Hospital and regional test labs keep asking us for a mid-priced bench machine that pulls DNA and RNA out of samples with magnetic beads, 32 samples at a time. Today they do it by hand and it eats a technician's morning. The reagents come pre-filled in standard SBS deep-well plates (127.76 x 85.48, 44 high, short 2.41 flange, wells at 9 mm pitch). A plate serves 16 samples, and each sample uses six wells side by side: columns 1 to 6 or 7 to 12. The chemistry takes 20 to 40 minutes. I want all 32 done within an hour, and clean elution in as little as 50 µL. The first and last well of each sample need heat, with the heating surface at 105 °C within five minutes. Plates must sit with less than 1 mm of play.

It goes under a shelf, so 480 wide, 480 deep and 520 high at most, not counting the cord or an open door, and 25 kg at most. It runs on 230 V through a normal C14 inlet. Protocols arrive on a USB stick or microSD card. Users wear gloves, so the door should open with one finger, under 20 N, and survive 80 N from someone leaning on its edge without the machine tipping. They wipe the inside with 70% ethanol and then run UV; no UV may get out, and nothing may move with the door open. Wells do get spilled, and that mustn't reach the electrics. If the power drops mid-run, nothing may sink into the plates.

We'll build about 300 a year. We're a small instrument maker with machining and sheet metal; boards, motion parts and disposables we can buy. There's no money for hard moulding tools, and two people assemble everything with hand tools.

The designer's answer:

**What the brief fixes**

Two plates hold four groups of six columns. Each group needs eight working positions that visit six columns: five steps of 9 mm, so 45 mm. The tools must reach nearly to the bottom of a 44 mm plate, because 50 µL stands only about 2.5 mm deep in a round-bottomed well. The other cases are an 80 N lean on the door, a spill, and a power cut with the tools raised.

**1. Carry the beads, not the liquid**

A pipetting head with a fresh tip for each transfer uses 32 x 5 = 160 tips a run, which means two more racks as large as the plates, plus pumps and waste. Instead, magnet rods dip into disposable closed sleeves. Beads gather on the sleeves, move to the next column and fall off when the rods withdraw. The sleeves also stir. Only polypropylene disposables touch the sample.

One row of eight rods would serve the four groups in turn, at least 4 x 20 = 80 minutes. So there are four rows of eight, with all groups working together.

**2. The head moves; the plates stay**

Sliding the plates would make the head simpler, but eight heaters with their leads would then travel under open liquid. I keep plates and heaters still and step a column sideways behind the chamber. Only the leads of two motors and two sensors flex with it. A stainless shield travels with the column and covers the opening in the chamber's back wall, apart from a slot for the arms.

**3. Two lifts on one upright rail**

- The sleeves can go 56 mm down from home to their stop and work over 55.5. Their tips then stand 0.7 mm above the well floor, inside even 50 µL.
- The rods go 53.5 mm down into the sleeves. The two arms meet before a rod can pierce its sleeve.
- For loading, the sleeves park 6 mm above home. A plate lifted 10 mm then passes 12 mm below the tips.

Each axis has a NEMA 17 motor and an 8 x 5 ball screw; a full step is 5 / 200 = 0.025 mm. The rod lift carries about 0.6 kg, which turns its screw with 0.6 x 9.81 x 5 / 2π = 4.7 N mm. I estimate the unpowered motor's detent at 15. A belt on a 12 mm pulley would ask 35 N mm, and the rods would drop.

Optical forks mark home, with solid stops beyond. The sleeves can rise 54 mm past home, so their flag is 58 mm long and keeps the fork dark all the way.

**4. Rods, frames and combs**

A rod is a stainless 316 stem, 4 mm across, with a 3 x 12 neodymium magnet glued in a cap with 0.45 mm walls. Its M3 shank screws into an 8 mm aluminium frame. Dowels locate each frame on its yoke and each yoke on its arm, so a frame returns to the same place.

A comb of eight sleeves slides into a T-slot from the front until a ball plunger clicks. Its front tab is 18 mm wide against a 13 mm slot, so it enters one way only.

**5. Heat under four columns of each plate**

Separate aluminium strips sit under columns 1, 6, 7 and 12, each with a 20 W cartridge, thermistor and thermal cut-out. One block under the whole plate would also heat the wash wells. Each strip is its own circuit, so an empty seat can't overheat a full one.

A strip and its cartridge hold about 43 J/K: 85 K x 43 / 20 W = 183 s to 105 °C before losses and what the filled wells take up.

Four strips share a sprung carrier. The springs give 4 x 0.32 N/mm x 8 mm = 10 N and press the cups against the wells. Less the carrier's weight, about 8 N lifts the plate. Ball plungers in two corner blocks hold its flange down with about 10 N when the plate sits centred. Off centre, or on a plate at the small end of its tolerance, they hold less, and that must be tested against the 8 N.

**6. Keeping liquid and UV where they belong**

Rubber diaphragms close the gaps round the strips, above every heater lead. Liquid that runs off the deck leaves through ten 10 mm drains in the base. The power supply stands on 10 mm spacers.

Deck and liner are stainless 304, which takes ethanol and UV. The door has a smoked polycarbonate pane. An inductive sensor reports the door to the main board, whose circuit must cut the lamp and all three motor drivers directly when the door opens, without the processor. The model below has only that one sensor, and if it sticks, the lamp can burn eyes and skin through the open door. Before release, a second switch of another kind must cut the lamp and the drivers by itself. Still to be worked out are its place at the door, a lead that unplugs before the shell comes off, and its own cut-off circuit on the main board.

**7. The door and the finger that opens it**

The front leans back 18°. The door folds down through 108° until it is level. A handle would stand proud, so a scoop in the strip above gives a finger 17 mm behind the door.

Two torque hinges give 0.7 N m; the level door asks 0.57 kg x 9.81 x 82 mm = 0.46 N m, so it stays at any angle. At the finger the hinges cost 0.7 / 0.191 = 3.7 N. Two magnets and the door's weight add the rest, about 13 N in all by estimate.

**8. A cast shell over a metal chassis**

The base, 6 mm aluminium, carries the drives, heaters, chamber and supply, so these are built up with open access before the shell goes on. The shell is polyurethane cast in a soft tool; an injection tool this size is ruled out. Castings vary by about 0.3%, so the screws that join shell to base, finger strip and rear panel pass 5.5 mm holes under washers, and the fascia and finger strip have 0.8 mm gaps at their ends.

**Making**

- Milled 6061, anodised: portal, posts, column, motor plate, nut block, arms, yokes, frames, corners, finger strip. Inside corners are round, and dowel holes are reamed.
- Sawn 6061 bar, with cups and bores machined in: heater strips.
- Laser cut, folded where needed: base, deck, liner, shield, flags, rear panel, door frame.
- Cast polyurethane, painted: shell and bezel.
- Machined polycarbonate sheet: fascia and pane.
- Turned stainless: rod stems, caps, heater pillars.
- Die-cut EPDM: diaphragms.
- Machined G10 laminate: heater carriers.
- Ordered to drawing: carrier springs and circuit boards.
- Bought: ball-screw motors, profile rails, 7 inch touch screen, 24 V 350 W supply, C14 inlet with switch and fuse, fan, lamps, hinges, sensors, heaters, magnets, plungers, fasteners.

**Assembly**

1. Feet, posts, portal and cross rails on the base.
2. Column with its rail, arms and sensors; then motors and shield.
3. Supply and main board.
4. Heater carriers on their springs, then the deck with its diaphragms.
5. Frames on their dowels. Plate corners are tightened against gauge plates centred by the lowered rods.
6. Liner with lamps, then the chassis harnesses.
7. Shell with door, screen and trim; then inlet and rear panel with fan.

**Check against the brief**

| Target | Verdict |
|---|---|
| 32 samples, two plates | Met: 4 x 8 rods, 45 mm of travel |
| Run within an hour | To be tested; all groups run together |
| Elution in 50 µL | Reach met, 0.7 mm above the floor in 2.5 mm of liquid; yield to be tested |
| 105 °C in five minutes | To be tested; about 3 minutes for the strip alone, and filled wells and losses add to it |
| Play under 1 mm | Met sideways: 0.54 and 0.62 mm, or 0.79 and 0.87 with a plate 0.25 under size, the SBS limit; upward hold to be tested |
| 480 x 480 x 520 | Met: 422 x 425 x 470 with screw heads |
| 25 kg | Met: 20 kg |
| 230 V, C14, USB and microSD | Met as drawn: C14 inlet wired to the supply, USB-A and microSD openings in the right side |
| Door under 20 N | To be tested; about 13 N |
| 80 N on the door edge | To be tested; tips at about 196 N x 130 / 255 = 100 N, if the centre of mass is 130 mm behind the front feet |
| Ethanol, UV, spills | To be tested |
| No UV out, no motion with door open | Not met until a second switch backs up the door sensor; then to be tested |
| Nothing sinks without power | To be tested; 4.7 of about 15 N mm |
| 300 a year, no hard moulding tools | No hard tools: met, shell and bezel are cast in soft ones. 300 a year not shown: the caster must say how many shells a tool lasts, and a trial build must give the hours |
| Two people, hand tools | To be tested; dowels, inserts and clinch nuts need a small press, so the workshops fit them, and the yokes, arms, deck and shell reach assembly with them in place |
| Mid price | Not costed; parts and labour must be priced before release |

Weak spots: nothing stops a plate that is turned round, because its flange is alike at both ends; an engraved corner on the deck only shows where A1 goes. A turned plate would run its reagents in reverse order, so each seat still needs a key or sensor for the plate's cut corner, which the model lacks. The balls hold only the short 2.41 mm flange.

A lean on one corner of the open door loads one side bar far more than a lean in the middle. The bar alone holds 80 N, with 80 x 185 / (19 x 5² / 6) = 187 N/mm² across its screw holes against a yield of about 240. Its hinge and the inserts behind it must take 80 N x 194 mm = 15.5 N m, or the door may give way under whoever leans there; this must be tested at a corner before release.

design.py (build123d, millimetres) builds the pieces and their assembly, and ends with product, the parts list, where each made piece names the folder of its shop programs. Its other words: bodies: what moves as one, the first standing still; joins: how the copies of a body hold; joints: a tree, each at 0 in the pose drawn; after: joints that move first; stops: copies that meet at the end of a range; couples: gears, screws, belts and cables; followers: pushed along until they touch; springs: their two ends; cables: drawn only; order: each copy with the way it comes from, and how far; show: about six seconds of the product at work; yearly: how many are made in a year; spec: the ratings, loads, sizes and flows of such a product; harnesses: wires and cables with their ends, holds and runs, cut to length. Part 1 of 3:

FILE: design.py
import math
from functools import cache

from build123d import *


def grid(dx, dy, x=0, y=0):
    return [(x + i * dx / 2, y + j * dy / 2) for i in (-1, 1) for j in (-1, 1)]


def row(count, pitch, middle=0):
    return [middle + (k - (count - 1) / 2) * pitch for k in range(count)]


SIDES = (-1, 1)
UP, DOWN, LEFT, RIGHT, FRONT, BACK = [0, 0, 1], [0, 0, -1], [-1, 0, 0], [1, 0, 0], [0, -1, 0], [0, 1, 0]
CLEAR, WASHER_T, WIDE_T = {3: 3.4, 4: 4.5, 5: 5.5}, 0.5, 0.8
CAST_HOLE, CAST_GAP = 5.5, 0.8  # screw holes under washers, and gaps beside trim, that take up the castings' 0.3%
DOWEL_D, DOWEL_L = 2.5, 16  # m6 in reamed H7 holes
CLINCH = {3: (4.2, 6.3, 1.5), 4: (5.4, 7.9, 2)}  # self-clinching nuts: hole, body and height

# Shell. Places on its front are (across, up the slope); depths count inward from it.
WIDTH, DEPTH, HEIGHT, CORNER = 422, 422, 470, 40
WALL = 4
LEAN, CHIN, NOSE_Z, SEAM = 18, 31, 67, 0.8
SIN, COS = math.sin(math.radians(LEAN)), math.cos(math.radians(LEAN))
FOOT_H, FOOT_SEAT, BASE_T, BASE_W, BASE_FRONT = 10, 2.8, 6, 402, 32
FLOOR = FOOT_H + BASE_T
FEET = grid(370, 240, 0, 205)
DRAINS, DRAIN_D = [(x, y) for x in row(5, 70) for y in (52, 188)], 10  # under the deck's apron and rear edge
STEP, STEP_Y, STEP_Z = 8, 90, 85  # carrying step low on each side
VENT_L, VENT_W, VENT_PITCH, VENT_FRONT, VENT_BACK, VENT_ROWS = 13, 2.6, 19, 121, 325, row(5, 7, 44)
TRIM_T, RIM = 3, 2
SKIN = TRIM_T + WALL
OPENING_W, OPENING_LOW, OPENING_TOP, OPENING_R = 366, 27.5, 398, 10
LEDGE_LOW, STRIP_LOW, STRIP_TOP, STRIP_T = 231, 243, 269, 26
SCOOP_W, SCOOP_FLAT, SCOOP_DEPTH, SCOOP_LOW = 192, 146, 24, LEDGE_LOW + 2
STRIP_SCREWS = [(s * 150, 256) for s in SIDES]
CATCHES, CATCH_D, CATCH_H, CATCH_SKIN = [(s * 125, 237) for s in SIDES], 8, 4, 1  # door magnets in the ledge
DOOR_SENSOR, DOOR_SENSOR_L, DOOR_PLUG_L = (-176, 237), 25, 10
KEEPERS = [*CATCHES, DOOR_SENSOR]  # steel set screws in the door, for the magnets and the sensor
JAMB = STRIP_T + WALL
VIEW_W, VIEW_H, SCREEN_V = 152, 91, 335
SCREEN_W, SCREEN_H, PAD, PCB_T = 165, 104, 12, 1.6  # module behind the fascia
SCREEN_SCREWS = grid(180, 92, 0, SCREEN_V)
USB_V, CARD_V, PORT_DEPTH = 334, 365, 32
PORT_W, PORT_H, PORT_AT, PORT_HOLES = 42, 74, (185, 350), [(6, s * 32) for s in SIDES]
TONGUE_W, TONGUE_L = 16.5, 4  # carries the card socket into the wall, so that a seated card ends flush
INLET_Y, INLET_Z, INLET_CUT, INLET_SCREWS = 378, 43, (47.5, 27.5), [(s * 30, 0) for s in SIDES]
SOCKET_X, ROCKER_X = 13.5, -14
SHELL_SCREWS = [(s * 194, y) for s in SIDES for y in (130, 250, 370)]
INSERTS = {3: (4.2, 6), 4: (5.6, 8)}  # brass inserts: hole and length; their knurl is 0.4 larger than drawn
REAR_T, RIB = 1.5, 10  # rear panel and the ribs that it is screwed to
REAR_SCREWS = [(s * x, z) for s in SIDES for x, z in ((WIDTH / 2 - 2 * WALL, 170), (WIDTH / 2 - 2 * WALL, 320), (110, HEIGHT - 2 * WALL))]
BOND_SCREWS = [(s * 100, 410) for s in SIDES]
FAN_Z, FAN_T, FAN_HOLES = 340, 25, grid(71.5, 71.5)

# Two-pole switch inside the bought inlet. Depths count from the rocker's pivot; each pole has a spring, a plunger and a blade
ROCKER_Z, ROCKER_TILT, ROCKER_W, ROCKER_HEEL, ROCKER_WELL = 2, 9, 12.6, (8.2, 3), (13, 19.2)
TRUNNION_D, TRUNNION_L, BARREL_T, BARREL_L, POLES = 1.4, 14.6, 4.6, 11, [(x, 0) for x in row(2, 7)]
CLICK_D, CLICK_L, CLICK_TRAVEL = 3, 6, 1  # plunger
CLICK_SPRING_D, CLICK_WIRE, CLICK_SPRING_L, CLICK_FREE, CLICK_RATE = 2.8, 0.35, 7, 9.5, 1.25
BLADE_W, BLADE_L, BLADE_T, BLADE_TILT = 3.5, 11, 0.5, 15
HEEL_DEPTH = -Vector(0, -ROCKER_HEEL[0], -ROCKER_HEEL[1]).rotate(Axis.X, ROCKER_TILT).Z
CREST_DEPTH = (CLICK_D / 2 + (CLICK_SPRING_L + CLICK_L - CLICK_D / 2) * math.cos(math.radians(ROCKER_TILT + BLADE_TILT))) / math.cos(math.radians(BLADE_TILT))
BLADE_DROP = BLADE_L / 2 * math.tan(math.radians(BLADE_TILT))

# Door
DOOR_W, DOOR_LOW, DOOR_TOP, DOOR_OPEN = 364, 30, 242, 90 + LEAN
PANE_T, DOOR_FRAME_T, DOOR_LOAD = 2, 5, 100  # the open door bears as many newtons at its edge as would tip the instrument
DOOR_T = PANE_T + DOOR_FRAME_T
WINDOW_W, WINDOW_LOW, WINDOW_TOP = 314, 53, 219
PIVOT_V, PIVOT_DEPTH, PIVOT_D, LEAF_T, HINGE_DEPTH = 48, 10, 4, 3.5, 26
HINGE_HOLES, LEAF_HOLES = [(12, -7), (12, 43)], [(-18, 9), (-7, 9)]  # from the pivot at the door's edge

# Chamber
CHAMBER_W, DECK_Z, DECK_T, DECK_FRONT, WALL_Y, ROOF_Z, SHEET_T = 370, 88, 2, 16, 184, 315, 1
LEG_FRONT, LEG_FOOT = 60, 22
DECK_SCREWS, LINER_SCREWS = grid(340, 70, 0, 135), [(y, 74) for y in (85, 155)]
GATE_W, GATE_TOP = 90, 296
PERFORATION, PERFORATION_D = [(s * x, z) for s in SIDES for x in row(17, 8, 115) for z in row(6, 5.5, 107)], 3.5
LAMP_Y, LAMP_DROP, LAMP_L, HOLDER_HOLES = 152, 17, 212, [(0, s * 8) for s in SIDES]
HOLDER_X = LAMP_L / 2 + 5.5
LIGHT_Y, LIGHT_HOLES, LIGHT_LEAD = 122, [(s * 60, 0) for s in SIDES], -90
BALLAST_HOLES, GROMMET_AT = [(s * 30, 0) for s in SIDES], (-165, 150)

# Plates and heaters
PITCH, SEATS, SEAT_Y = 9, row(2, 158), 123
WELL_X, WELL_Y = row(12, PITCH), row(8, PITCH)
PLATE_L, PLATE_W, PLATE_H, PLATE_FLANGE = 127.76, 85.48, 44, 2.41  # SBS deep-well plate with the short flange of ANSI/SLAS 3
NEST_L, NEST_W, LEAD_IN, PLATE_OUT = 128.3, 86.1, 1.2, 10  # SBS nest
GUIDE_L, GUIDE_W, GUIDE_SIDE, GUIDE_H, GUIDE_SEAT, GUIDE_HOLES = 12, 10, 14, 8, 4.5, [(-9, -5.5), (7, -5.5)]
A1_MARK, MARK_DEPTH = [(-63, 42), (-63, 35), (-56, 42)], 0.3  # shows where the plate's cut corner goes
CLIP_Y, CLIP_Z = 7.5, 3.4  # a ball in each end wall holds the plate's flange down
CUP_R, CUP_DEPTH, WELL_LOW = 4, 3.5, 3.2
HEATED = [WELL_X[k] for k in (0, 5, 6, 11)]  # lysis and elution columns
HEATER_W, HEATER_L, HEATER_H = 7.5, 74, 34  # within the 111 x 75 of an SBS skirt
SEAL_L, SEAL_W, SEAL_T, SEAL_R, SEAL_SLOT = 124, 88, 0.5, 4, (HEATER_W - 0.2, HEATER_L - 0.2)
HEATER_Z = DECK_Z + WELL_LOW + CUP_DEPTH - HEATER_H
THERMISTOR, CARTRIDGE, CUTOUT = (3, 12, 20.5), (5, 70, 14), (4, 12, 6)  # diameter, length, height in the strip
HEATER_SCREWS, PROBE_END = row(2, 36), HEATER_L / 2 + 2
CARRIER_T, CARRIER_POSTS, FLOAT_UP, FLOAT_DOWN = 4, grid(54, 44), 1, 1.5
CARRIER_Z = HEATER_Z - CARRIER_T
SPRING_D, SPRING_WIRE, SPRING_L, SPRING_FREE, SPRING_COILS = 10, 0.7, 18, 26, 8
PILLAR_THREAD = 10
PILLAR = [(12, CARRIER_Z - SPRING_L - FLOOR), (8, CARRIER_Z - FLOAT_DOWN - FLOOR), (5.8, HEATER_Z + FLOAT_UP - FLOOR)]  # spring seat, stop, guide

# Frames, rods and combs
INDEX = 5 * PITCH
HOME, OVERRUN = -INDEX / 2, 1.5
SLEEVE_LIFT, ROD_LIFT, SPARE = 56, 54, 0.5  # travels to the stops, and how far short of them the frames work
DIP, SHEATH = SPARE - SLEEVE_LIFT, SPARE - ROD_LIFT
PARK = 6  # the sleeves rise so far for loading: a plate passes under them, and the combs still pass under the rods
ROWS = [x + s * 3 * PITCH for x in SEATS for s in SIDES]
RODS = [(x, y) for x in ROWS for y in WELL_Y]
FRAME_T, FRAME_BACK, SLEEVE_Z, ROD_Z = 8, 57, 192, 264
SLEEVE_FRAME_W, SLEEVE_FRONT, ROD_FRAME_W, ROD_FRONT = 232, -45, 224, -41
SLOT_W, SLOT_H, SLOT_LIP, SLOT_NECK, DETENT_Y = 13, 1.8, 2, 7, 4.5 * PITCH  # T-slot for a comb's flange
FLARE_D, FLARE_Y, FLARE_Z = 12, SLEEVE_FRONT - 4, SLOT_LIP + 0.5  # lead-in on the slot's lips
COMB_W, COMB_T, COMB_OUT, SLEEVE_L, TAB_W = 12.6, 1.5, 95, 46, 18
ROD_D, ROD_L, SHANK_L, SPIGOT_D, SPIGOT_L, RELIEF = 4, 60.5, 6, 3.06, 8, (2.3, 1)
CAP_L, CAP_BORE, CAP_FLOOR, CAP_EDGE, MAGNET_D, MAGNET_L = 21, 3.1, 0.5, 0.4, 3, 12  # grade N50H, like poles down: 0.48 T at the tip
YOKE_W, YOKE_H, YOKE_T, YOKE_HOLES = 170, 16, 10, row(2, 14)  # solid and on one pair of screws
FRAME_SCREWS = [(x, FRAME_BACK - YOKE_T / 2) for x in (*SEATS, 0)]
YOKE_DOWELS, FRAME_DOWELS = [(s * 11, s * 4) for s in SIDES], [(s * 68, FRAME_BACK - YOKE_T / 2) for s in SIDES]
BALL_D, BALL_OUT = 2.5, 0.8

# Drives behind the chamber
RAIL_W, RAIL_H, RAIL_PITCH, RAIL_SEAT, CARRIAGE_W, CARRIAGE_H = 12, 8, 25, 3.5, 27, 13  # miniature profile rail, size 12
LIFT_RAIL, LIFT_RAIL_Z, LIFT_HOLES = 200, 225, grid(15, 20)
CROSS_RAIL, CROSS_RAIL_Z, CROSS_HOLES = 100, (115, 248), grid(20, 20)
MOTOR_W, MOTOR_L, MOTOR_HOLES, PILOT = 42.3, 40, grid(31, 31), 22  # NEMA 17
SCREW_D, LEAD, LIFT_SCREW, CROSS_SCREW, SCREW_X = 8, 5, 230, 120, 32
NUT_D, NUT_L, NUT_FLANGE = 18, 20, 4
NUT_HOLES = grid(25 * math.cos(math.radians(30)), 25 * math.sin(math.radians(30)))
COLUMN_Y, COLUMN_W, COLUMN_T, COLUMN_LOW, COLUMN_TOP = 223, 144, 10, 90, 355
ARM_W, ARM_H, ARM_T, ARM_SEAT, WING_L, WING_H, WING_BACK = 30, 42, 13, 29, 55, 16, 12
ARM_Z = (SLEEVE_Z - YOKE_H, ROD_Z + FRAME_T)
SCREW_Y = COLUMN_Y - CARRIAGE_H
ARM_REACH = SCREW_Y - SEAT_Y - FRAME_BACK
STOP_PINS = [(-51, ARM_Z[0] + ARM_H - WING_H - SLEEVE_LIFT - 2), (51, ARM_Z[1] + ARM_H + OVERRUN + 2)]
TOP_T, TOP_FRONT, TOP_SCREWS, TOP_SINK = 8, 22, row(3, 58), 3.5
SHIELD_W, SHIELD_LOW, SHIELD_SLOT = 150, 82, (33, 119, 293)
SHIELD_SCREWS = [(0, 112), *[(s * 62, COLUMN_TOP + TOP_T / 2) for s in SIDES]]
PORTAL_Y = COLUMN_Y + COLUMN_T + CARRIAGE_H
PORTAL_W, PORTAL_T, PORTAL_TOP, PORTAL_SCREWS = 140, 8, 276, (45, 150, 264)
POST_W, POST_T = 44, 12
POST_X, POST_Y = (PORTAL_W - POST_T) / 2, PORTAL_Y + PORTAL_T + POST_W / 2
POST_FEET = row(2, 26)
CROSS_Z, BLOCK_T, BLOCK_H = LIFT_RAIL_Z - 1.5 * RAIL_PITCH, 16, 38
FLAG_X, FLAG_REACH, FLAG_BLADE, FLAG_HOLES, SENSOR_HOLES = 50.5, 13, 15, [(0, s * 4) for s in SIDES], [(s * 9.5, 0) for s in SIDES]
CROSS_FLAG_Z, SENSOR_LEAD = COLUMN_LOW + 5, 6
FLAG_TAIL = ROD_LIFT - 2 * SENSOR_LEAD  # keeps the sleeves' fork dark all the way from home up to the rod arm

# Electrics
BOARD_W, BOARD_H, BOARD_Z, BOARD_LIFT = 160, 120, 180, 10
BOARD_HOLES = grid(2 * POST_X, 104)
SUPPLY_AT, SUPPLY_LIFT, SUPPLY_HOLES, TERMINALS = (-72, 359), 10, grid(150, 50), row(9, 9.5, -11.75)  # on spacers, above any spill
EARTH_AT, LUG_Z, LUG_T = (115, 345), FLOOR + WASHER_T + 3.2, 0.8
MOUNT_H, SADDLE_H, SADDLE_SEAT = 3.5, 7, 2
MAINS_AMPS = 2.2  # 300 W at a power factor of 0.6
PORT_NETS = ["+5V", "DM", "DP", "GND", "CS", "MOSI", "SCK", "MISO"]


def upright(x, y, z=0):
    """A place whose z points at the user and whose y points up."""
    return Location((x, y, z), (90, 0, 0))


def sideways(x, y, z=0):
    """A place whose z points to the right and whose y points up."""
    return Location(Plane.YZ.shift_origin((0, y, z)).offset(x))


def at(points, z=0, on=Location()):
    return [on * Pos(x, y, z) for x, y in points]


def under(points, z=0, on=Location()):
    return [place * FLIP for place in at(points, z, on)]


def facing(way, points):
    return [Location(Plane(point, z_dir=way)) for point in points]


def mounts(*rows):
    """Cable tie mounts by name: the copy that carries each, and its place."""
    return {name: (copy, Location(Plane(origin, along, normal))) for name, copy, origin, along, normal in rows}


FLIP = Rot(180, 0, 0)
FACE = Location((0, 0, NOSE_Z), (90 - LEAN, 0, 0))
REAR = upright(0, DEPTH - REAR_T)
FAN = REAR * Pos(0, FAN_Z)
INLET = sideways(WIDTH / 2 - STEP, INLET_Y, INLET_Z)
SWITCH = Pos(ROCKER_X, 0, ROCKER_Z)
ROCKER = INLET * SWITCH * Rot(ROCKER_TILT, 0, 0)
PORT = FACE * Pos(*PORT_AT, -PORT_DEPTH - PCB_T)
SCREEN = FACE * Pos(0, SCREEN_V, -PAD)
HINGES = {s: FACE * Pos(s * DOOR_W / 2, PIVOT_V) for s in SIDES}
PORTAL, COLUMN = upright(0, PORTAL_Y), upright(HOME, COLUMN_Y)
SHIELD = upright(HOME, SCREW_Y - TOP_FRONT)
TOP = Pos(HOME, SCREW_Y, COLUMN_TOP)
ARMS = [upright(HOME, SCREW_Y, z) for z in ARM_Z]
CARRIAGES = [arm * Location((0, ARM_SEAT, -CARRIAGE_H), 90) for arm in ARMS]
FRAMES = [Pos(HOME, SEAT_Y, z) for z in (SLEEVE_Z, ROD_Z)]
YOKES = [arm * Location((0, YOKE_H / 2, ARM_REACH), turn) for arm, turn in zip(ARMS, (0, 180))]
MOTORS = [*[TOP * Location((s * SCREW_X, 0, TOP_T), -90 * s) * FLIP for s in SIDES], sideways(-PORTAL_W / 2, POST_Y, CROSS_Z)]
NUTS = [*[Pos(HOME + s * SCREW_X, SCREW_Y, z + ARM_H) for s, z in zip(SIDES, ARM_Z)], Location((HOME - BLOCK_T / 2, POST_Y, CROSS_Z), (0, -90, 0))]
FLAGS = [*[arm * Location((s * FLAG_X, ARM_H - WING_H / 2, ARM_T), 90 - 90 * s) for s, arm in zip(SIDES, ARMS)], COLUMN * Location((0, CROSS_FLAG_Z, 0), -90)]
LIFT_SENSORS = [Location((s * (FLAG_X + FLAG_REACH), z + ARM_H - WING_H / 2 + SENSOR_LEAD, 0), 90 * s) for s, z in zip(SIDES, ARM_Z)]
CROSS_SENSOR = Pos(HOME - SENSOR_LEAD, CROSS_FLAG_Z - FLAG_REACH)
SENSORS = [*[COLUMN * place for place in LIFT_SENSORS], PORTAL * CROSS_SENSOR]
GUIDES = [(s, Location((x + s * end * NEST_L / 2, SEAT_Y - end * NEST_W / 2, DECK_Z), 90 - 90 * end)) for s, x in zip(SIDES, SEATS) for end in (1, -1)]
CORNER_SEATS = [p for s, place in GUIDES for p in at([(-s * x, y) for x, y in GUIDE_HOLES], 0, place)]
DOWELS = [*under(FRAME_DOWELS, FRAME_T, FRAMES[0]), *at(FRAME_DOWELS, 0, FRAMES[1]), *[p for place in YOKES for p in under(YOKE_DOWELS, YOKE_T, place)]]
PLUNGERS = [*[place * Location((0, CLIP_Y, CLIP_Z), (0, -90 * s, 0)) for s, place in GUIDES], *under([(x, DETENT_Y) for x in ROWS], SLOT_LIP + SLOT_H, FRAMES[0])]
LINER_SEATS = [p for s in SIDES for p in facing((s, 0, 0), [(s * CHAMBER_W / 2, y, z) for y, z in LINER_SCREWS])]
STRIPS = [(x + dx, SEAT_Y) for x in SEATS for dx in HEATED]
PILLARS = [(x + dx, SEAT_Y + dy) for x in SEATS for dx, dy in CARRIER_POSTS]
HOLDERS = [Location((s * HOLDER_X, LAMP_Y, ROOF_Z), 90 - 90 * s) for s in SIDES]
LIGHT, BALLAST = Pos(0, LIGHT_Y, ROOF_Z), Pos(0, LAMP_Y, ROOF_Z + SHEET_T)
BOARD = Location(Plane((0, POST_Y + POST_W / 2 + BOARD_LIFT, BOARD_Z), (-1, 0, 0), (0, 1, 0)))
SUPPLY = Pos(*SUPPLY_AT, FLOOR + SUPPLY_LIFT)
SUPPLY_FEET = [(SUPPLY_AT[0] + x, SUPPLY_AT[1] + y) for x, y in SUPPLY_HOLES]
EARTH_WASHERS = [*at([EARTH_AT], FLOOR), *at([EARTH_AT], LUG_Z + LUG_T),  # their teeth cut through anodising and paint
                 *under(DECK_SCREWS, FOOT_H), *under(BOND_SCREWS, FOOT_H - REAR_T), *under(SUPPLY_FEET, FOOT_H)]
HINGE_SEATS = [p for s in SIDES for p in under([(s * u, v) for u, v in HINGE_HOLES], -PAD, HINGES[s])]
LEAF_SCREWS = [(s * (DOOR_W / 2 + u), PIVOT_V + v) for s in SIDES for u, v in LEAF_HOLES]
FRONT_INSERTS = [*under(SCREEN_SCREWS, -PAD, FACE), *under(PORT_HOLES, PCB_T, PORT), *HINGE_SEATS]
SADDLES = mounts(  # screwed, for the leads that move with the head
    *[(f"head {k}", "Motor plate-1", (HOME + s * (COLUMN_W / 2 - 6), SCREW_Y + 6, COLUMN_TOP + TOP_T), BACK, UP) for k, s in enumerate(SIDES, 1)],
    *[(f"column {k}", "Column-1", (HOME + s * COLUMN_W / 2, COLUMN_Y + COLUMN_T / 2, z), UP, (s, 0, 0)) for k, s, z in ((1, -1, 300), (2, 1, 345))],
    *[(f"post top {k}", f"Post-{k}", (s * POST_X, POST_Y + 14, PORTAL_TOP), BACK, UP) for k, s in enumerate(SIDES, 1)])
TIES = mounts(  # self-adhesive
    *[(f"post foot {k}", f"Post-{k}", (s * PORTAL_W / 2, POST_Y + 10, 70), BACK, (s, 0, 0)) for k, s in enumerate(SIDES, 1)],
    *[(f"floor {k}", "Base-1", (s * 92, 220, FLOOR), BACK, UP) for k, s in enumerate(SIDES, 1)],
    *[(f"roof {k}", "Liner-1", (s * 150, WALL_Y - 10, ROOF_Z + SHEET_T), BACK, UP) for k, s in enumerate(SIDES, 1)],
    ("post side", "Post-1", (-PORTAL_W / 2, POST_Y + 10, 120), BACK, LEFT), ("portal", "Portal-1", (-58, PORTAL_Y, 60), LEFT, FRONT),
    ("screen", "Liner-1", (95, 128, ROOF_Z + SHEET_T), RIGHT, UP), ("door", "Liner-1", (-168, WALL_Y - 10, ROOF_Z + SHEET_T), BACK, UP),
    ("supply", "Base-1", (75, 325, FLOOR), RIGHT, UP), ("riser", "Post-2", (PORTAL_W / 2, POST_Y + 15, 105), UP, RIGHT),
    ("mains", "Base-1", (90, INLET_Y, FLOOR), LEFT, UP))
LOW, HIGH = (Align.CENTER, Align.CENTER, Align.MIN), (Align.CENTER, Align.CENTER, Align.MAX)
CUT = Mode.SUBTRACT


def block(x, y, z, mode=Mode.ADD):
    """A box; each size is a pair of limits, or a width about the middle."""
    spans = [s if isinstance(s, tuple) else (-s / 2, s / 2) for s in (x, y, z)]
    with Locations(tuple(sum(s) / 2 for s in spans)):
        Box(*(abs(b - a) for a, b in spans), mode=mode)


def panel(width, low, top, radius, mode=Mode.ADD):
    with Locations((0, (low + top) / 2)):
        RectangleRounded(width, top - low, radius, mode=mode)


def bore(places, d, depth, mode=CUT):
    with Locations(*places):
        Cylinder(d / 2, depth, align=HIGH, mode=mode)


def saddle_holes(copy, place):
    bore([place.inverse() * seat for on, seat in SADDLES.values() if on == copy], 3, 8)


def motor_seat(thick):
    """NEMA 17 seat, with a slot toward -y through which the screw goes in."""
    bore(at([(0, 0)], thick), PILOT + 0.2, thick)
    bore(at(MOTOR_HOLES, thick), CLEAR[3], thick)
    block(SCREW_D + 2, (0, -MOTOR_W), (0, thick), CUT)


# Housing

def hull(inset, front, step_y):
    """The housing's solid form, drawn in by inset all round."""
    face, fold = Plane(FACE).offset(-front), math.radians(LEAN + CHIN)
    slant = lambda z: (step_y + (z - FLOOR) * SIN / COS, z)
    with BuildPart() as body:
        with BuildSketch(face):
            panel(WIDTH - 2 * inset, -200, (HEIGHT - inset - NOSE_Z + front * SIN) / COS, CORNER - inset)
        extrude(amount=2 * DEPTH, dir=(0, 1, 0))
        with BuildSketch(face):
            panel(WIDTH - 2 * inset, (inset - front * math.cos(fold)) / math.sin(fold), 3 * HEIGHT, CORNER - inset)
        extrude(amount=2 * DEPTH, dir=Vector(0, 0, -1).rotate(Axis.X, CHIN), mode=Mode.INTERSECT)
        block(2 * WIDTH, (-1, DEPTH), (FLOOR - inset, 2 * HEIGHT), Mode.INTERSECT)
        for s in SIDES:
            with BuildSketch(Plane.YZ.offset(s * (WIDTH / 2 - inset))) as step:
                Polygon(slant(-20), (DEPTH + 20, -20), (DEPTH + 20, STEP_Z + inset / 2), slant(STEP_Z + inset / 2), align=None)
                fillet(step.vertices().group_by(Axis.Y)[-1].sort_by(Axis.X)[0], 26)
            with BuildSketch(Plane.YZ.offset(s * (WIDTH / 2 - inset - STEP))):
                offset(step.sketch_local, -STEP)
            loft(ruled=True, mode=CUT)
    return body.part


def vents():
    """Middle and length of each slot: staggered rows, cut off along the step's slope."""
    for n, z in enumerate(VENT_ROWS):
        for k in range(12):
            end = VENT_BACK + (n % 2 / 2 - k) * VENT_PITCH
            a, b = max(end - VENT_L, VENT_FRONT + (z - VENT_ROWS[0]) * SIN / COS), min(end, VENT_BACK)
            if b - a > VENT_W:
                yield ((a + b) / 2, z), b - a


def rear_outline(inset):
    x, z = WIDTH / 2 - inset, STEP_Z + inset / 2
    right = [(x - STEP, FLOOR), (x - STEP, z - STEP), (x, z), (x, HEIGHT - inset)]
    with BuildSketch() as outline:
        Polygon(*right, *[(-x, z) for x, z in right[::-1]], align=None)
        fillet(outline.vertices().group_by(Axis.Y)[-1], CORNER - inset)
    return outline.sketch


def make_shell():
    face = Plane(FACE)
    with BuildPart() as core:
        add(hull(WALL, SKIN, -STEP_Y))
        with Locations(*at(REAR_SCREWS, 0, REAR)):
            block(RIB, RIB, 2 * DEPTH, CUT)
        for s in SIDES:
            block((s * (CHAMBER_W / 2 + 3), s * WIDTH), 2 * DEPTH, (0, FLOOR + 11), CUT)  # ledge on the base
        with BuildSketch(*FRONT_INSERTS):
            RectangleRounded(11, 16, 3)  # bosses, which run the way that the core draws
        extrude(amount=-2 * PORT_DEPTH, dir=(0, 1, 0), mode=CUT)
    with BuildPart() as shell:
        add(hull(0, 0, STEP_Y))
        add(core.part, mode=CUT)
        with Locations(FACE):
            block(OPENING_W + 2 * WALL, (LEDGE_LOW, STRIP_TOP + WALL), (-SKIN, -STRIP_T - WALL))  # trough of the silver strip
            for s in SIDES:
                block((s * OPENING_W / 2, s * (OPENING_W / 2 + WALL)), (PIVOT_V + 14, STRIP_TOP + WALL), (-SKIN, -JAMB))
        with BuildSketch(face):
            panel(WIDTH - 2 * RIM, RIM, (HEIGHT - NOSE_Z) / COS - RIM, CORNER - RIM)
        extrude(amount=-TRIM_T, mode=CUT)
        with BuildSketch(face):
            panel(OPENING_W, OPENING_LOW - 1.5, STRIP_TOP, 1)
            panel(SCREEN_W + 2, SCREEN_V - SCREEN_H / 2 - 1, SCREEN_V + SCREEN_H / 2 + 1, 1)
        extrude(amount=-STRIP_T, mode=CUT)
        with BuildSketch(Plane.XZ.offset(-DEPTH)):
            add(rear_outline(RIM))
        extrude(amount=REAR_T, mode=CUT)
        with BuildSketch(Plane.YZ):
            for middle, length in vents():
                with Locations(middle):
                    SlotOverall(length, VENT_W)
        extrude(amount=WIDTH, both=True, mode=CUT)
        with Locations(*[Location((s * (WIDTH / 2 - CORNER - SEAM), 0, NOSE_Z), (CHIN, 0, 0)) for s in SIDES]):
            block(SEAM, 2 * SEAM, (1, -NOSE_Z), CUT)  # seams down the chin
        with Locations(INLET):
            block(*INLET_CUT, (0, -WALL), CUT)
        with Locations(FACE * Pos(WIDTH / 2, USB_V, 3.5 - PORT_DEPTH)):
            block(3 * WALL, 16, 8, CUT)  # USB-A
        with Locations(FACE * Pos(WIDTH / 2, CARD_V, -PORT_DEPTH)):
            block(3 * WALL, TONGUE_W + 1, (-PCB_T - 0.3, 2.3), CUT)  # wide enough for the microSD socket and its board
        bore(at(INLET_SCREWS, 0, INLET), CLEAR[3], WALL)
        bore(at(STRIP_SCREWS, -STRIP_T, FACE), CAST_HOLE, WALL)
        bore(at([DOOR_SENSOR], -STRIP_T, FACE), 6.5, WALL)
        bore(FRONT_INSERTS + under(REAR_SCREWS, 0, REAR), *INSERTS[3])
        bore(under(SHELL_SCREWS, FLOOR), *INSERTS[4])
    return shell.part


def make_bezel():
    edge = RIM + 0.3
    with BuildPart() as bezel:
        with BuildSketch():
            panel(WIDTH - 2 * edge, edge, (HEIGHT - NOSE_Z) / COS - edge, CORNER - edge)
            panel(OPENING_W, OPENING_LOW, OPENING_TOP, OPENING_R, CUT)
        extrude(amount=-TRIM_T)
        fillet(bezel.edges().group_by(Axis.Z)[-1], 1)
    return bezel.part


def make_fascia():
    with BuildPart() as fascia:
        block(OPENING_W - 2 * CAST_GAP, (STRIP_TOP, OPENING_TOP - CAST_GAP), (0, -TRIM_T))
        fillet(fascia.edges().filter_by(Axis.Z).group_by(Axis.Y)[-1], OPENING_R)
        with BuildSketch(Pos(0, SCREEN_V)):
            RectangleRounded(VIEW_W, VIEW_H, 2)  # corners of the cutter
        extrude(amount=-TRIM_T, mode=CUT)
    return fascia.part


def make_silver_strip():
    half = OPENING_W / 2 - CAST_GAP
    with BuildPart() as strip:
        with BuildSketch(Plane.XZ.offset(-LEDGE_LOW)) as plan:
            right = [(half, -STRIP_T), (half, 0), (SCOOP_W / 2, 0), (SCOOP_FLAT / 2, -SCOOP_DEPTH)]
            Polygon(*right, *[(-u, w) for u, w in right[::-1]], align=None)
            fillet(plan.vertices().filter_by(lambda v: abs(v.X) < half - 1), 16)  # finger scoop
        extrude(amount=LEDGE_LOW - STRIP_TOP + 0.4)
        block(2 * half, (LEDGE_LOW, SCOOP_LOW), (0, -STRIP_T))  # its floor closes the chamber behind the door
        block(OPENING_W, (LEDGE_LOW, STRIP_LOW), (0, -DOOR_T), CUT)  # ledge that the door shuts on
        bore(under(STRIP_SCREWS, -STRIP_T), 3, 10)
        bore(under(CATCHES, -STRIP_T), CATCH_D + 0.1, STRIP_T - DOOR_T - CATCH_SKIN)
        bore(at([DOOR_SENSOR]), 5, STRIP_T)
    return strip.part


def door_leaf(thick):
    with BuildPart() as leaf:
        block(DOOR_W, (DOOR_LOW, DOOR_TOP), (0, -thick))
        fillet(leaf.edges().filter_by(Axis.Z).group_by(Axis.Y)[-1], 1)
        fillet(leaf.edges().filter_by(Axis.Z).group_by(Axis.Y)[0], OPENING_R - 1)
    return leaf.part


def make_door_pane():
    return door_leaf(PANE_T)


def make_door_frame():
    with BuildPart() as frame:
        add(door_leaf(DOOR_FRAME_T))
        with BuildSketch():
            panel(WINDOW_W, WINDOW_LOW, WINDOW_TOP, 2)
        extrude(amount=-DOOR_FRAME_T, mode=CUT)
        bore(at(LEAF_SCREWS), 3, DOOR_FRAME_T)
        bore(at(KEEPERS), 5, DOOR_FRAME_T)
    return frame.part


def make_base():
    with BuildPart() as base:
        with BuildSketch() as plan:
            right = [(WIDTH / 2 - 3, BASE_FRONT), (WIDTH / 2 - 3, STEP_Y - 2), (BASE_W / 2, STEP_Y + 5), (BASE_W / 2, DEPTH - 3)]
            Polygon(*right, *[(-x, y) for x, y in right[::-1]], align=None)
            fillet(plan.vertices().group_by(Axis.Y)[0], CORNER - 3)
        extrude(amount=BASE_T)
        bore(under([*DECK_SCREWS, *PILLARS, *SUPPLY_FEET, EARTH_AT]), CLEAR[4], BASE_T)
        bore(under(SHELL_SCREWS), CAST_HOLE, BASE_T)
        bore(under(DRAINS), DRAIN_D, BASE_T)
        bore(under([(s * POST_X, POST_Y + y) for s in SIDES for y in POST_FEET]), CLEAR[5], BASE_T)
        bore(under(FEET + BOND_SCREWS), 4, BASE_T)
    return base.part


def make_rear_panel():
    with BuildPart() as rear:
        block(300, (FOOT_H - REAR_T, FLOOR), (-REAR_T, 18))  # flange under the base, which earths the panel
        fillet(rear.edges().filter_by(Axis.X).sort_by_distance((0, 0, -9))[0], 2 * REAR_T)
        with BuildSketch(Plane.YZ):
            with Locations((FOOT_H + 20, 20)):
                RectangleRounded(40, 40, REAR_T)
        extrude(amount=WIDTH, both=True, mode=CUT)
        extrude(rear_outline(RIM + 1.5 * CAST_GAP), amount=-REAR_T)
        with BuildSketch(Pos(0, FAN_Z)):
            for z in row(10, 7):
                with Locations((0, z)):
                    SlotOverall(round(2 * math.sqrt(38 ** 2 - z ** 2)), 4)  # fan guard
        extrude(amount=-REAR_T, mode=CUT)
        bore(at(REAR_SCREWS), CAST_HOLE, REAR_T)
        bore(at(FAN_HOLES, 0, Pos(0, FAN_Z)), CLEAR[4], REAR_T)
        bore(at(BOND_SCREWS, FOOT_H, REAR.inverse()), CLEAR[4], REAR_T)
    return rear.part


# Chamber

def make_deck():
    back = WALL_Y - 0.6
    with BuildPart() as deck:
        with BuildSketch(Plane.XZ.offset(-back)):
            panel(CHAMBER_W, FLOOR, DECK_Z, 2 * DECK_T)
            panel(CHAMBER_W - 2 * DECK_T, FLOOR + DECK_T, DECK_Z - DECK_T, DECK_T, CUT)
            Rectangle(CHAMBER_W - 2 * LEG_FOOT, DECK_Z, mode=CUT)
        extrude(amount=back - LEG_FRONT)
        block(CHAMBER_W - 10, (DECK_FRONT, LEG_FRONT), (DECK_Z - DECK_T, DECK_Z))
        block(CHAMBER_W, (DECK_FRONT, LEG_FRONT - 2.5), (DECK_Z - DECK_T, DECK_Z))  # apron, parted from the legs by bend reliefs
        with BuildSketch(Plane.XY.offset(DECK_Z)):
            with Locations(*[(x + dx, SEAT_Y) for x in SEATS for dx in HEATED[::3]]):
                RectangleRounded(HEATER_W + 2, HEATER_L + 2, 1)
            with Locations(*[(x, SEAT_Y) for x in SEATS]):
                RectangleRounded(PITCH + HEATER_W + 2, HEATER_L + 2, 1)
        extrude(amount=-DECK_T, mode=CUT)
        with BuildSketch(*at([(x, SEAT_Y) for x in SEATS], DECK_Z)):
            Polygon(*A1_MARK, align=None)
            offset(amount=-MARK_DEPTH, mode=CUT)
        extrude(amount=-MARK_DEPTH, mode=CUT)
        bore(under(DECK_SCREWS, FLOOR), CLINCH[4][0], DECK_T)
        bore(LINER_SEATS + CORNER_SEATS, CLINCH[3][0], DECK_T)
    return deck.part


def make_liner():
    t, low, top, seam, relief = SHEET_T, DECK_Z - 3, ROOF_Z - 2, ROOF_Z - 0.3, WALL_Y - 2
    front = lambda z: ((JAMB + 1 + (z - NOSE_Z) * SIN) / COS, z)
    with BuildPart() as roof:
        with BuildSketch(Plane.YZ):
            panel(2 * (WALL_Y + t), 0, ROOF_Z + t, 2 * t)
            panel(2 * WALL_Y, t, ROOF_Z, t, CUT)
        extrude(amount=CHAMBER_W / 2 - 2, both=True)
        block(WIDTH, (front(ROOF_Z)[0], DEPTH), (top, HEIGHT), Mode.INTERSECT)
        block(CHAMBER_W + 2 * t, (front(ROOF_Z)[0], relief), (ROOF_Z, ROOF_Z + t))  # laps over the side walls
    with BuildPart() as liner:
        with BuildSketch():
            panel(CHAMBER_W + 2 * t, -10, WALL_Y + t, 2 * t)
            panel(CHAMBER_W, -5, WALL_Y, t, CUT)
        extrude(amount=seam)
        with BuildSketch(Plane.YZ):
            Polygon(front(low), (70, low), (70, 66), (170, 66), (170, low), (DEPTH, low), (DEPTH, top), (relief, top), (relief, seam), front(seam), align=None)
        extrude(amount=WIDTH, both=True, mode=Mode.INTERSECT)
        add(roof.part)
        with BuildSketch(Plane.XZ.offset(-WALL_Y)):
            panel(GATE_W, 0, GATE_TOP, 2)
            with Locations(*PERFORATION):
                Circle(PERFORATION_D / 2)
        extrude(amount=-t, mode=CUT)
        bore([p for holder in HOLDERS for p in under(HOLDER_HOLES, 0, holder)] + under(LIGHT_HOLES, 0, LIGHT) + at(BALLAST_HOLES, 0, BALLAST), CLEAR[3], t)
        bore([holder * FLIP for holder in HOLDERS] + under([(LIGHT_LEAD, 0)], 0, LIGHT), 7.5, t)
        bore(under([GROMMET_AT], ROOF_Z), 12, t)
        bore(at(LINER_SCREWS, 0, sideways(WIDTH / 2, 0)), CLEAR[3], WIDTH)
    return liner.part


def make_shield():
    with BuildPart() as shield:
        with BuildSketch():
            panel(SHIELD_W, SHIELD_LOW, COLUMN_TOP + TOP_T + 1, 2)
            panel(*SHIELD_SLOT, 1, CUT)
        extrude(amount=SHEET_T)
        bore(under(SHIELD_SCREWS), CLEAR[3], SHEET_T)
    return shield.part


def make_left_corner():
    """Two of these, diagonally opposed, bound an SBS nest. Their screws leave 0.5 each way to set it under the sleeves."""
    with BuildPart() as corner:
        block((-GUIDE_SIDE, GUIDE_L), (-GUIDE_W, GUIDE_L), (0, GUIDE_H))
        fillet(corner.edges().filter_by(Axis.Z), 2)
        block((0, GUIDE_L), (0, GUIDE_L), (0, GUIDE_H), CUT)
        chamfer(corner.edges().group_by(Axis.Z)[-1].sort_by_distance((0, 0, GUIDE_H))[:2], LEAD_IN)
        bore(under([(1, 1)]), 6.4, GUIDE_H)  # relief for the plate's corner
        with Locations(*at(GUIDE_HOLES, GUIDE_H)):
            CounterBoreHole(2, 3.25, GUIDE_H - GUIDE_SEAT)
        bore(facing((1, 0, 0), [(0, CLIP_Y, CLIP_Z)]), 4, GUIDE_SIDE)
    return corner.part


def make_right_corner():
    return mirror(make_left_corner(), Plane.YZ)


def make_heater_strip():
    with BuildPart() as strip:
        block(HEATER_W, HEATER_L, (0, HEATER_H))
        with Locations(*[(0, y, HEATER_H - CUP_DEPTH + CUP_R) for y in WELL_Y]):
            Sphere(CUP_R, mode=CUT)
        for d, length, z in (THERMISTOR, (CARTRIDGE[0], HEATER_L, CARTRIDGE[2]), CUTOUT):  # the cartridge lies under all eight cups, in a bore right through
            bore(facing((0, 1, 0), [(0, HEATER_L / 2, z)]), d + 0.1, length)  # room for thermal cement
        bore(under([(0, y) for y in HEATER_SCREWS]), 3, 9)
    return strip.part


def make_heater_seal():
    """A diaphragm, stretched over the strips and bonded under the deck at its rim."""
    with BuildPart() as seal:
        with BuildSketch():
            RectangleRounded(SEAL_L, SEAL_W, SEAL_R)
            with Locations(*[(x, 0) for x in HEATED]):
                Rectangle(*SEAL_SLOT, mode=CUT)
        extrude(amount=SEAL_T)
    return seal.part


def make_heater_carrier():
    with BuildPart() as carrier:
        with BuildSketch():
            RectangleRounded(112, 60, 4)
        extrude(amount=CARRIER_T)
        bore(under(CARRIER_POSTS), 7, CARRIER_T)  # wide on the pillars, so that the cups centre on the wells
        bore(under([(x, y) for x in HEATED for y in HEATER_SCREWS]), CLEAR[3], CARRIER_T)
    return carrier.part


def make_guide_pillar():
    with BuildPart() as pillar:
        for d, height in PILLAR:
            Cylinder(d / 2, height, align=LOW)
        bore([FLIP], 4, PILLAR_THREAD)
        bore([Pos(0, 0, PILLAR[-1][1])], 3, PILLAR_THREAD)
    return pillar.part


def ring(outer, inner, height):
    with BuildPart() as part:
        Cylinder(outer / 2, height, align=LOW)
        bore([FLIP], inner, height)
    return part.part


def make_heater_spring():
    return ring(SPRING_D, SPRING_D - 2 * SPRING_WIRE, SPRING_L)


# Frames and rods

def ladder(width, front):
    """A plate with a bar along each row of rods."""
    bar = width - 2 * ROWS[-1]
    with BuildPart() as frame:
        with BuildSketch():
            panel(width, front, FRAME_BACK, 2)
            for a, b in zip(ROWS, ROWS[1:]):
                with Locations(((a + b) / 2, 0)):
                    panel(b - a - bar, front + 7, FRAME_BACK - YOKE_T - 2, 6, CUT)
        extrude(amount=FRAME_T)
        bore(under(FRAME_SCREWS), CLEAR[3], FRAME_T)
        bore(under(FRAME_DOWELS), DOWEL_D, FRAME_T)
    return frame.part


def make_sleeve_frame():
    with BuildPart() as frame:
        add(ladder(SLEEVE_FRAME_W, SLEEVE_FRONT))
        for width, z, height in ((SLOT_NECK, 0, SLOT_LIP), (SLOT_W, SLOT_LIP, SLOT_H)):
            with BuildSketch(Plane.XY.offset(z)):
                for x in ROWS:
                    SlotCenterPoint((x, SLEEVE_FRONT), (x, DETENT_Y), width)
            extrude(amount=height, mode=CUT)
        with BuildSketch(*at([(x, FLARE_Y) for x in ROWS], FLARE_Z)):
            SlotCenterToCenter(SLOT_NECK, FLARE_D)
        extrude(amount=-FLARE_Z, taper=45, mode=CUT)
        bore(under(RODS), 5.5, FRAME_T)
        bore(under([(x, DETENT_Y) for x in ROWS]), 4, FRAME_T)
    return frame.part


def make_rod_frame():
    with BuildPart() as frame:
        add(ladder(ROD_FRAME_W, ROD_FRONT))
        bore(under(RODS), 3, FRAME_T)
    return frame.part


def make_rod_stem():
    with BuildPart() as stem:
        Cylinder(ROD_D / 2, ROD_L - CAP_L, align=HIGH)
        Cylinder(SPIGOT_D / 2, ROD_L - CAP_L + SPIGOT_L, align=HIGH)
        Cylinder(RELIEF[0] / 2, RELIEF[1], align=LOW)
        bore([Pos(0, 0, SHANK_L)], 3, SHANK_L - RELIEF[1], Mode.ADD)  # M3
    return stem.part


def make_rod_cap():
    with BuildPart() as cap:
        Cylinder(ROD_D / 2, CAP_L, align=LOW)
        chamfer(cap.edges().sort_by(Axis.Z)[0], CAP_EDGE)
        bore([Pos(0, 0, CAP_L)], CAP_BORE, CAP_L - CAP_FLOOR)
    return cap.part


def make_yoke():
    with BuildPart() as yoke:
        with BuildSketch() as outline:
            right = [(ARM_W / 2, -YOKE_H / 2), (55, 0), (YOKE_W / 2, 0), (YOKE_W / 2, YOKE_H / 2)]
            Polygon(*right, *[(-x, y) for x, y in right[::-1]], align=None)
            fillet(outline.vertices().filter_by(lambda v: abs(v.X) < YOKE_W / 2 - 1), 20)
        extrude(amount=YOKE_T)
        bore(under([(x, 0) for x in YOKE_HOLES]), CLEAR[4], YOKE_T)
        bore(facing((0, 1, 0), [(x, YOKE_H / 2, YOKE_T / 2) for x, _ in FRAME_SCREWS]), 3, 12)
        bore(under(YOKE_DOWELS) + facing((0, 1, 0), [(x, YOKE_H / 2, YOKE_T / 2) for x, _ in FRAME_DOWELS]), DOWEL_D, YOKE_T)
    return yoke.part


# Drives

def lift_arm(side):
    """Seats on a carriage; its nose reaches through the shield and its wing takes the ball nut."""
    half = ARM_W / 2 + 1
    with BuildPart() as arm:
        block(2 * half, (0, ARM_H), (-WING_BACK, ARM_T))
        block((0, side * WING_L), (ARM_H - WING_H, ARM_H), (-WING_BACK, ARM_T))
        fillet(arm.edges().filter_by(Axis.Z).sort_by_distance((side * half, ARM_H - WING_H, 0))[0], 6.5)
        block((-CARRIAGE_W / 2, half + 1.5), (0, ARM_H), (0, -WING_BACK), CUT)  # the left wall bears on the carriage's datum edge
        block(ARM_W, (0, YOKE_H), (0, ARM_REACH))
        bore(under(LIFT_HOLES, 0, Location((0, ARM_SEAT, 0), 90)), CLEAR[3], ARM_T)
        bore(at([(x, YOKE_H / 2) for x in YOKE_HOLES], ARM_REACH), 4, 14)
        bore(at(YOKE_DOWELS, ARM_REACH, Pos(0, YOKE_H / 2)), DOWEL_D, DOWEL_L - YOKE_T + 2)
        bore(at(FLAG_HOLES, ARM_T, Pos(side * FLAG_X, ARM_H - WING_H / 2)), 3, 8)
        seat = Location((side * SCREW_X, ARM_H, 0), (-90, 0, 0))
        bore([seat], NUT_D + 0.2, WING_H)
        bore(at(NUT_HOLES, 0, seat), 3, 9)
    return arm.part


def make_sleeve_arm():
    return lift_arm(-1)


def make_rod_arm():
    return lift_arm(1)


def make_column():
    with BuildPart() as column:
        block(COLUMN_W, (COLUMN_LOW, COLUMN_TOP), (0, -COLUMN_T))
        tapped = [*[(0, z) for z in row(8, RAIL_PITCH, LIFT_RAIL_Z)], SHIELD_SCREWS[0], *[(x, CROSS_FLAG_Z) for _, x in FLAG_HOLES]]
        bore(at(tapped) + [p for place in LIFT_SENSORS for p in at(SENSOR_HOLES, 0, place)], 3, COLUMN_T)
        bore(at(STOP_PINS), 4, COLUMN_T)
        bore(facing((0, 1, 0), [(x, COLUMN_TOP, -COLUMN_T / 2) for x in TOP_SCREWS]), 4, 12)
        with Locations(*[(x, y + z) for z in CROSS_RAIL_Z for x, y in CROSS_HOLES]):
            CounterBoreHole(CLEAR[3] / 2, 3.25, 3)
        with Locations(*[(0, z) for z in row(2, RAIL_PITCH, CROSS_Z)]):
            CounterBoreHole(CLEAR[4] / 2, 4, 4.5)
        saddle_holes("Column-1", COLUMN)
    return column.part


def make_motor_plate():
    with BuildPart() as plate:
        block(COLUMN_W, (-TOP_FRONT, CARRIAGE_H + COLUMN_T + 2), (0, TOP_T))
        with Locations(*[(s * SCREW_X, 0) for s in SIDES]):
            motor_seat(TOP_T)
            bore(under(MOTOR_HOLES), 6.5, TOP_SINK)
        bore(under([(x, CARRIAGE_H + COLUMN_T / 2) for x in TOP_SCREWS]), CLEAR[4], TOP_T)
        bore(facing((0, -1, 0), [(x, -TOP_FRONT, TOP_T / 2) for x, _ in SHIELD_SCREWS[1:]]), 3, 8)
        saddle_holes("Motor plate-1", TOP)
    return plate.part


def make_nut_block():
    reach = POST_Y - COLUMN_Y - COLUMN_T
    with BuildPart() as nut_block:
        block(BLOCK_H, (-reach, 14), (0, -BLOCK_T))
        fillet(nut_block.edges().filter_by(Axis.Z).group_by(Axis.Y)[-1], 4)
        bore(at([(0, 0)]), NUT_D + 0.2, BLOCK_T)
        block(SCREW_D + 2, (0, NUT_D), (0, -BLOCK_T), CUT)  # way in for the screw
        bore(at(NUT_HOLES), 3, 9)
        bore(facing((0, -1, 0), [(x, -reach, -BLOCK_T / 2) for x in row(2, RAIL_PITCH)]), 4, 14)
    return nut_block.part


def make_portal():
    with BuildPart() as portal:
        block(PORTAL_W, (FLOOR, PORTAL_TOP), (0, -PORTAL_T))
        with BuildSketch(Pos(0, CROSS_Z)):
            RectangleRounded(INDEX + BLOCK_T + 2 * OVERRUN, BLOCK_H + 16, 6)  # its sides stop the nut block
        extrude(amount=-PORTAL_T, mode=CUT)
        bore(at([(x, z) for z in CROSS_RAIL_Z for x in row(4, RAIL_PITCH)]) + at(SENSOR_HOLES, 0, CROSS_SENSOR), 3, PORTAL_T)
        bore(at([(s * POST_X, z) for s in SIDES for z in PORTAL_SCREWS]), CLEAR[4], PORTAL_T)
    return portal.part


def make_post():
    with BuildPart() as post:
        block(POST_W, (FLOOR, PORTAL_TOP), POST_T)
        with Locations(Location((0, CROSS_Z, -POST_T / 2), 90)):
            motor_seat(POST_T)
        bore(facing((0, -1, 0), [(y, FLOOR, 0) for y in POST_FEET]), 5, 15)
        bore(facing((-1, 0, 0), [(-POST_W / 2, z, 0) for z in PORTAL_SCREWS]), 4, 12)
        bore(facing((1, 0, 0), [(POST_W / 2, BOARD_Z + z, 0) for _, z in BOARD_HOLES[:2]]), 3, 9)
        saddle_holes("Post-2", sideways(POST_X, POST_Y))
    return post.part


def make_flag(tail=0):
    edge, span = FLAG_REACH + SHEET_T / 2, (-WING_H / 2, WING_H / 2 + tail)
    with BuildPart() as flag:
        block((-4.5, edge), span, (-FLAG_BLADE, SHEET_T))
        block((-4.5, edge - SHEET_T), span, (-FLAG_BLADE, 0), CUT)
        fillet(flag.edges().filter_by(Axis.Y).sort_by_distance((edge - SHEET_T, 0, 0))[0], SHEET_T)
        fillet(flag.edges().filter_by(Axis.Y).sort_by_distance((edge, 0, SHEET_T))[0], 2 * SHEET_T)
        bore(under(FLAG_HOLES), CLEAR[3], SHEET_T)
    return flag.part


def make_sleeve_flag():
    return make_flag(FLAG_TAIL)


def bare_board(width, height, holes):
    with BuildPart() as board:
        block(width, height, (0, PCB_T))
        bore(under(holes), 3.2, PCB_T)
    return board.part


def make_main_board():
    return bare_board(BOARD_W, BOARD_H, BOARD_HOLES)

def make_port_board():
    with BuildPart() as board:
        add(bare_board(PORT_W, PORT_H, PORT_HOLES))
        with Locations(root := (PORT_W / 2, CARD_V - PORT_AT[1], 0)):
            block((0, TONGUE_L), TONGUE_W, (0, PCB_T))
        fillet(board.edges().filter_by(Axis.Z).sort_by_distance(root)[:2], 1)
    return board.part


# Bought parts

@cache
def make_screw(head, d, length):
    top = {"cap": d, "button": 0.55 * d, "sunk": 0, "set": 0}[head]
    with BuildPart() as screw:
        Cylinder(d / 2, length, align=HIGH)
        if head == "cap":
            Cylinder(0.75 * d + 0.5, top, align=LOW)
        elif head == "button":
            Cone(0.95 * d, 0.5 * d, top, align=LOW)
        elif head == "sunk":
            Cone(d / 2, 1.12 * d, 0.62 * d, align=HIGH)
        with BuildSketch(Plane.XY.offset(top)):
            RegularPolygon(0.38 * d, 6)
        extrude(amount=-0.4 * d, mode=CUT)
    return screw.part


@cache
def make_nut(d, locking=False):
    with BuildPart() as nut:
        with BuildSketch():
            RegularPolygon(0.75 * d + 0.5, 6, major_radius=False)
            Circle(d / 2, mode=CUT)
        extrude(amount=0.8 * d)
        if locking:
            add(ring(1.4 * d + 1, d, d + 1))  # collar with the nylon insert
    return nut.part


def make_clinch_nut(d):
    shank, body, height = CLINCH[d]
    with BuildPart() as nut:
        Cylinder(body / 2, height, align=LOW)
        Cylinder(shank / 2, 0.9, align=HIGH)
        Hole(d / 2)
    return nut.part


def make_standoff(length):
    with BuildPart() as standoff:
        with BuildSketch():
            RegularPolygon(2.75, 6, major_radius=False)
        extrude(amount=length)
        Cylinder(1.5, 6, align=HIGH)
        bore([Pos(0, 0, length)], 3, 7)
    return standoff.part


def make_foot():
    with BuildPart() as foot:
        Cone(8.5, 10, FOOT_H, align=LOW)
        bore([FLIP], 4.3, FOOT_H)
        bore([FLIP], 9, FOOT_H - FOOT_SEAT)
    return foot.part


def rail_bar(length, play):
    with BuildPart() as bar:
        block(length, RAIL_W + 2 * play, (0, RAIL_H + play))
        with Locations(*[(0, s * (RAIL_W / 2 + play), 5.2) for s in SIDES]):
            Box(length, 1.6, 1.6, rotation=(45, 0, 0), mode=CUT)  # ball tracks
    return bar.part


def make_rail(length):
    with BuildPart() as rail:
        add(rail_bar(length, 0))
        with Locations(*[(x, 0, RAIL_H) for x in row(length // RAIL_PITCH, RAIL_PITCH)]):
            CounterBoreHole(1.75, 3, RAIL_H - RAIL_SEAT)
    return rail.part


def make_carriage(length, holes):
    with BuildPart() as carriage:
        block(length, CARRIAGE_W, (3, CARRIAGE_H))
        add(rail_bar(length, 0.03), mode=CUT)
        bore(at(holes, CARRIAGE_H), 3, 3.5)
    return carriage.part


def make_motor():
    with BuildPart() as motor:
        block(MOTOR_W, MOTOR_W, (0, -MOTOR_L))
        chamfer(motor.edges().filter_by(Axis.Z), 4.5)
        Cylinder(PILOT / 2, 2, align=LOW)
        block(16, (0, -27), (-MOTOR_L, 8 - MOTOR_L))  # JST PH socket
        bore([Pos(0, 0, 2)], SCREW_D + 0.06, 32)
        bore(at(MOTOR_HOLES), 3, 4.5)
    return motor.part


def make_ball_screw(length):
    with BuildPart() as screw:
        bore([Pos(0, 0, length)], SCREW_D, length + 29.9, Mode.ADD)
        chamfer(screw.edges().sort_by(Axis.Z)[-1], 0.5)
    return screw.part


def make_ball_nut():
    with BuildPart() as nut:
        Cylinder(15.5, NUT_FLANGE, align=LOW)
        block(40, 20, 40, Mode.INTERSECT)
        Cylinder(NUT_D / 2, NUT_L, align=HIGH)
        Hole(SCREW_D / 2)
        bore(under(NUT_HOLES), CLEAR[3], NUT_FLANGE)
    return nut.part


def make_home_sensor():
    with BuildPart() as sensor:
        block(26, 7, (0, 3))
        block(6.4, 13.4, (0, 16))
        block(6.4, 5, (7, 16), CUT)
        bore(under(SENSOR_HOLES), CLEAR[3], 3)
    return sensor.part


def make_pin(d, length):
    with BuildPart() as pin:
        Cylinder(d / 2, length, align=LOW)
    return pin.part


def make_dowel():
    with BuildPart() as dowel:
        Cylinder(DOWEL_D / 2, DOWEL_L, align=LOW)
        chamfer(dowel.edges().filter_by(GeomType.CIRCLE), 0.25)
    return dowel.part


def make_door_sensor():
    with BuildPart() as sensor:
        Cylinder(2.5, DOOR_SENSOR_L, align=LOW)
        bore(under([(0, 0)], DOOR_SENSOR_L), 8, DOOR_PLUG_L, Mode.ADD)  # M8 plug, undone through the door before the shell comes off
    return sensor.part


def make_spring_pin():
    with BuildPart() as pin:
        Cylinder(2, 20, align=HIGH)
        chamfer(pin.edges().filter_by(GeomType.CIRCLE), 0.75, 0.4)
        Hole(1.2)
        block(0.48, (0, -4), (0, -20), CUT)
    return pin.part


def make_plunger():
    with BuildPart() as body:
        Cylinder(2, 9, align=HIGH)
        bore([Pos()], BALL_D + 0.1, 5.5)
        block(4, 0.6, (-9, -8.3), CUT)
    return body.part


def make_plunger_ball():
    with BuildPart() as ball, Locations((0, 0, BALL_OUT - BALL_D / 2)):
        Sphere(BALL_D / 2)
    return ball.part
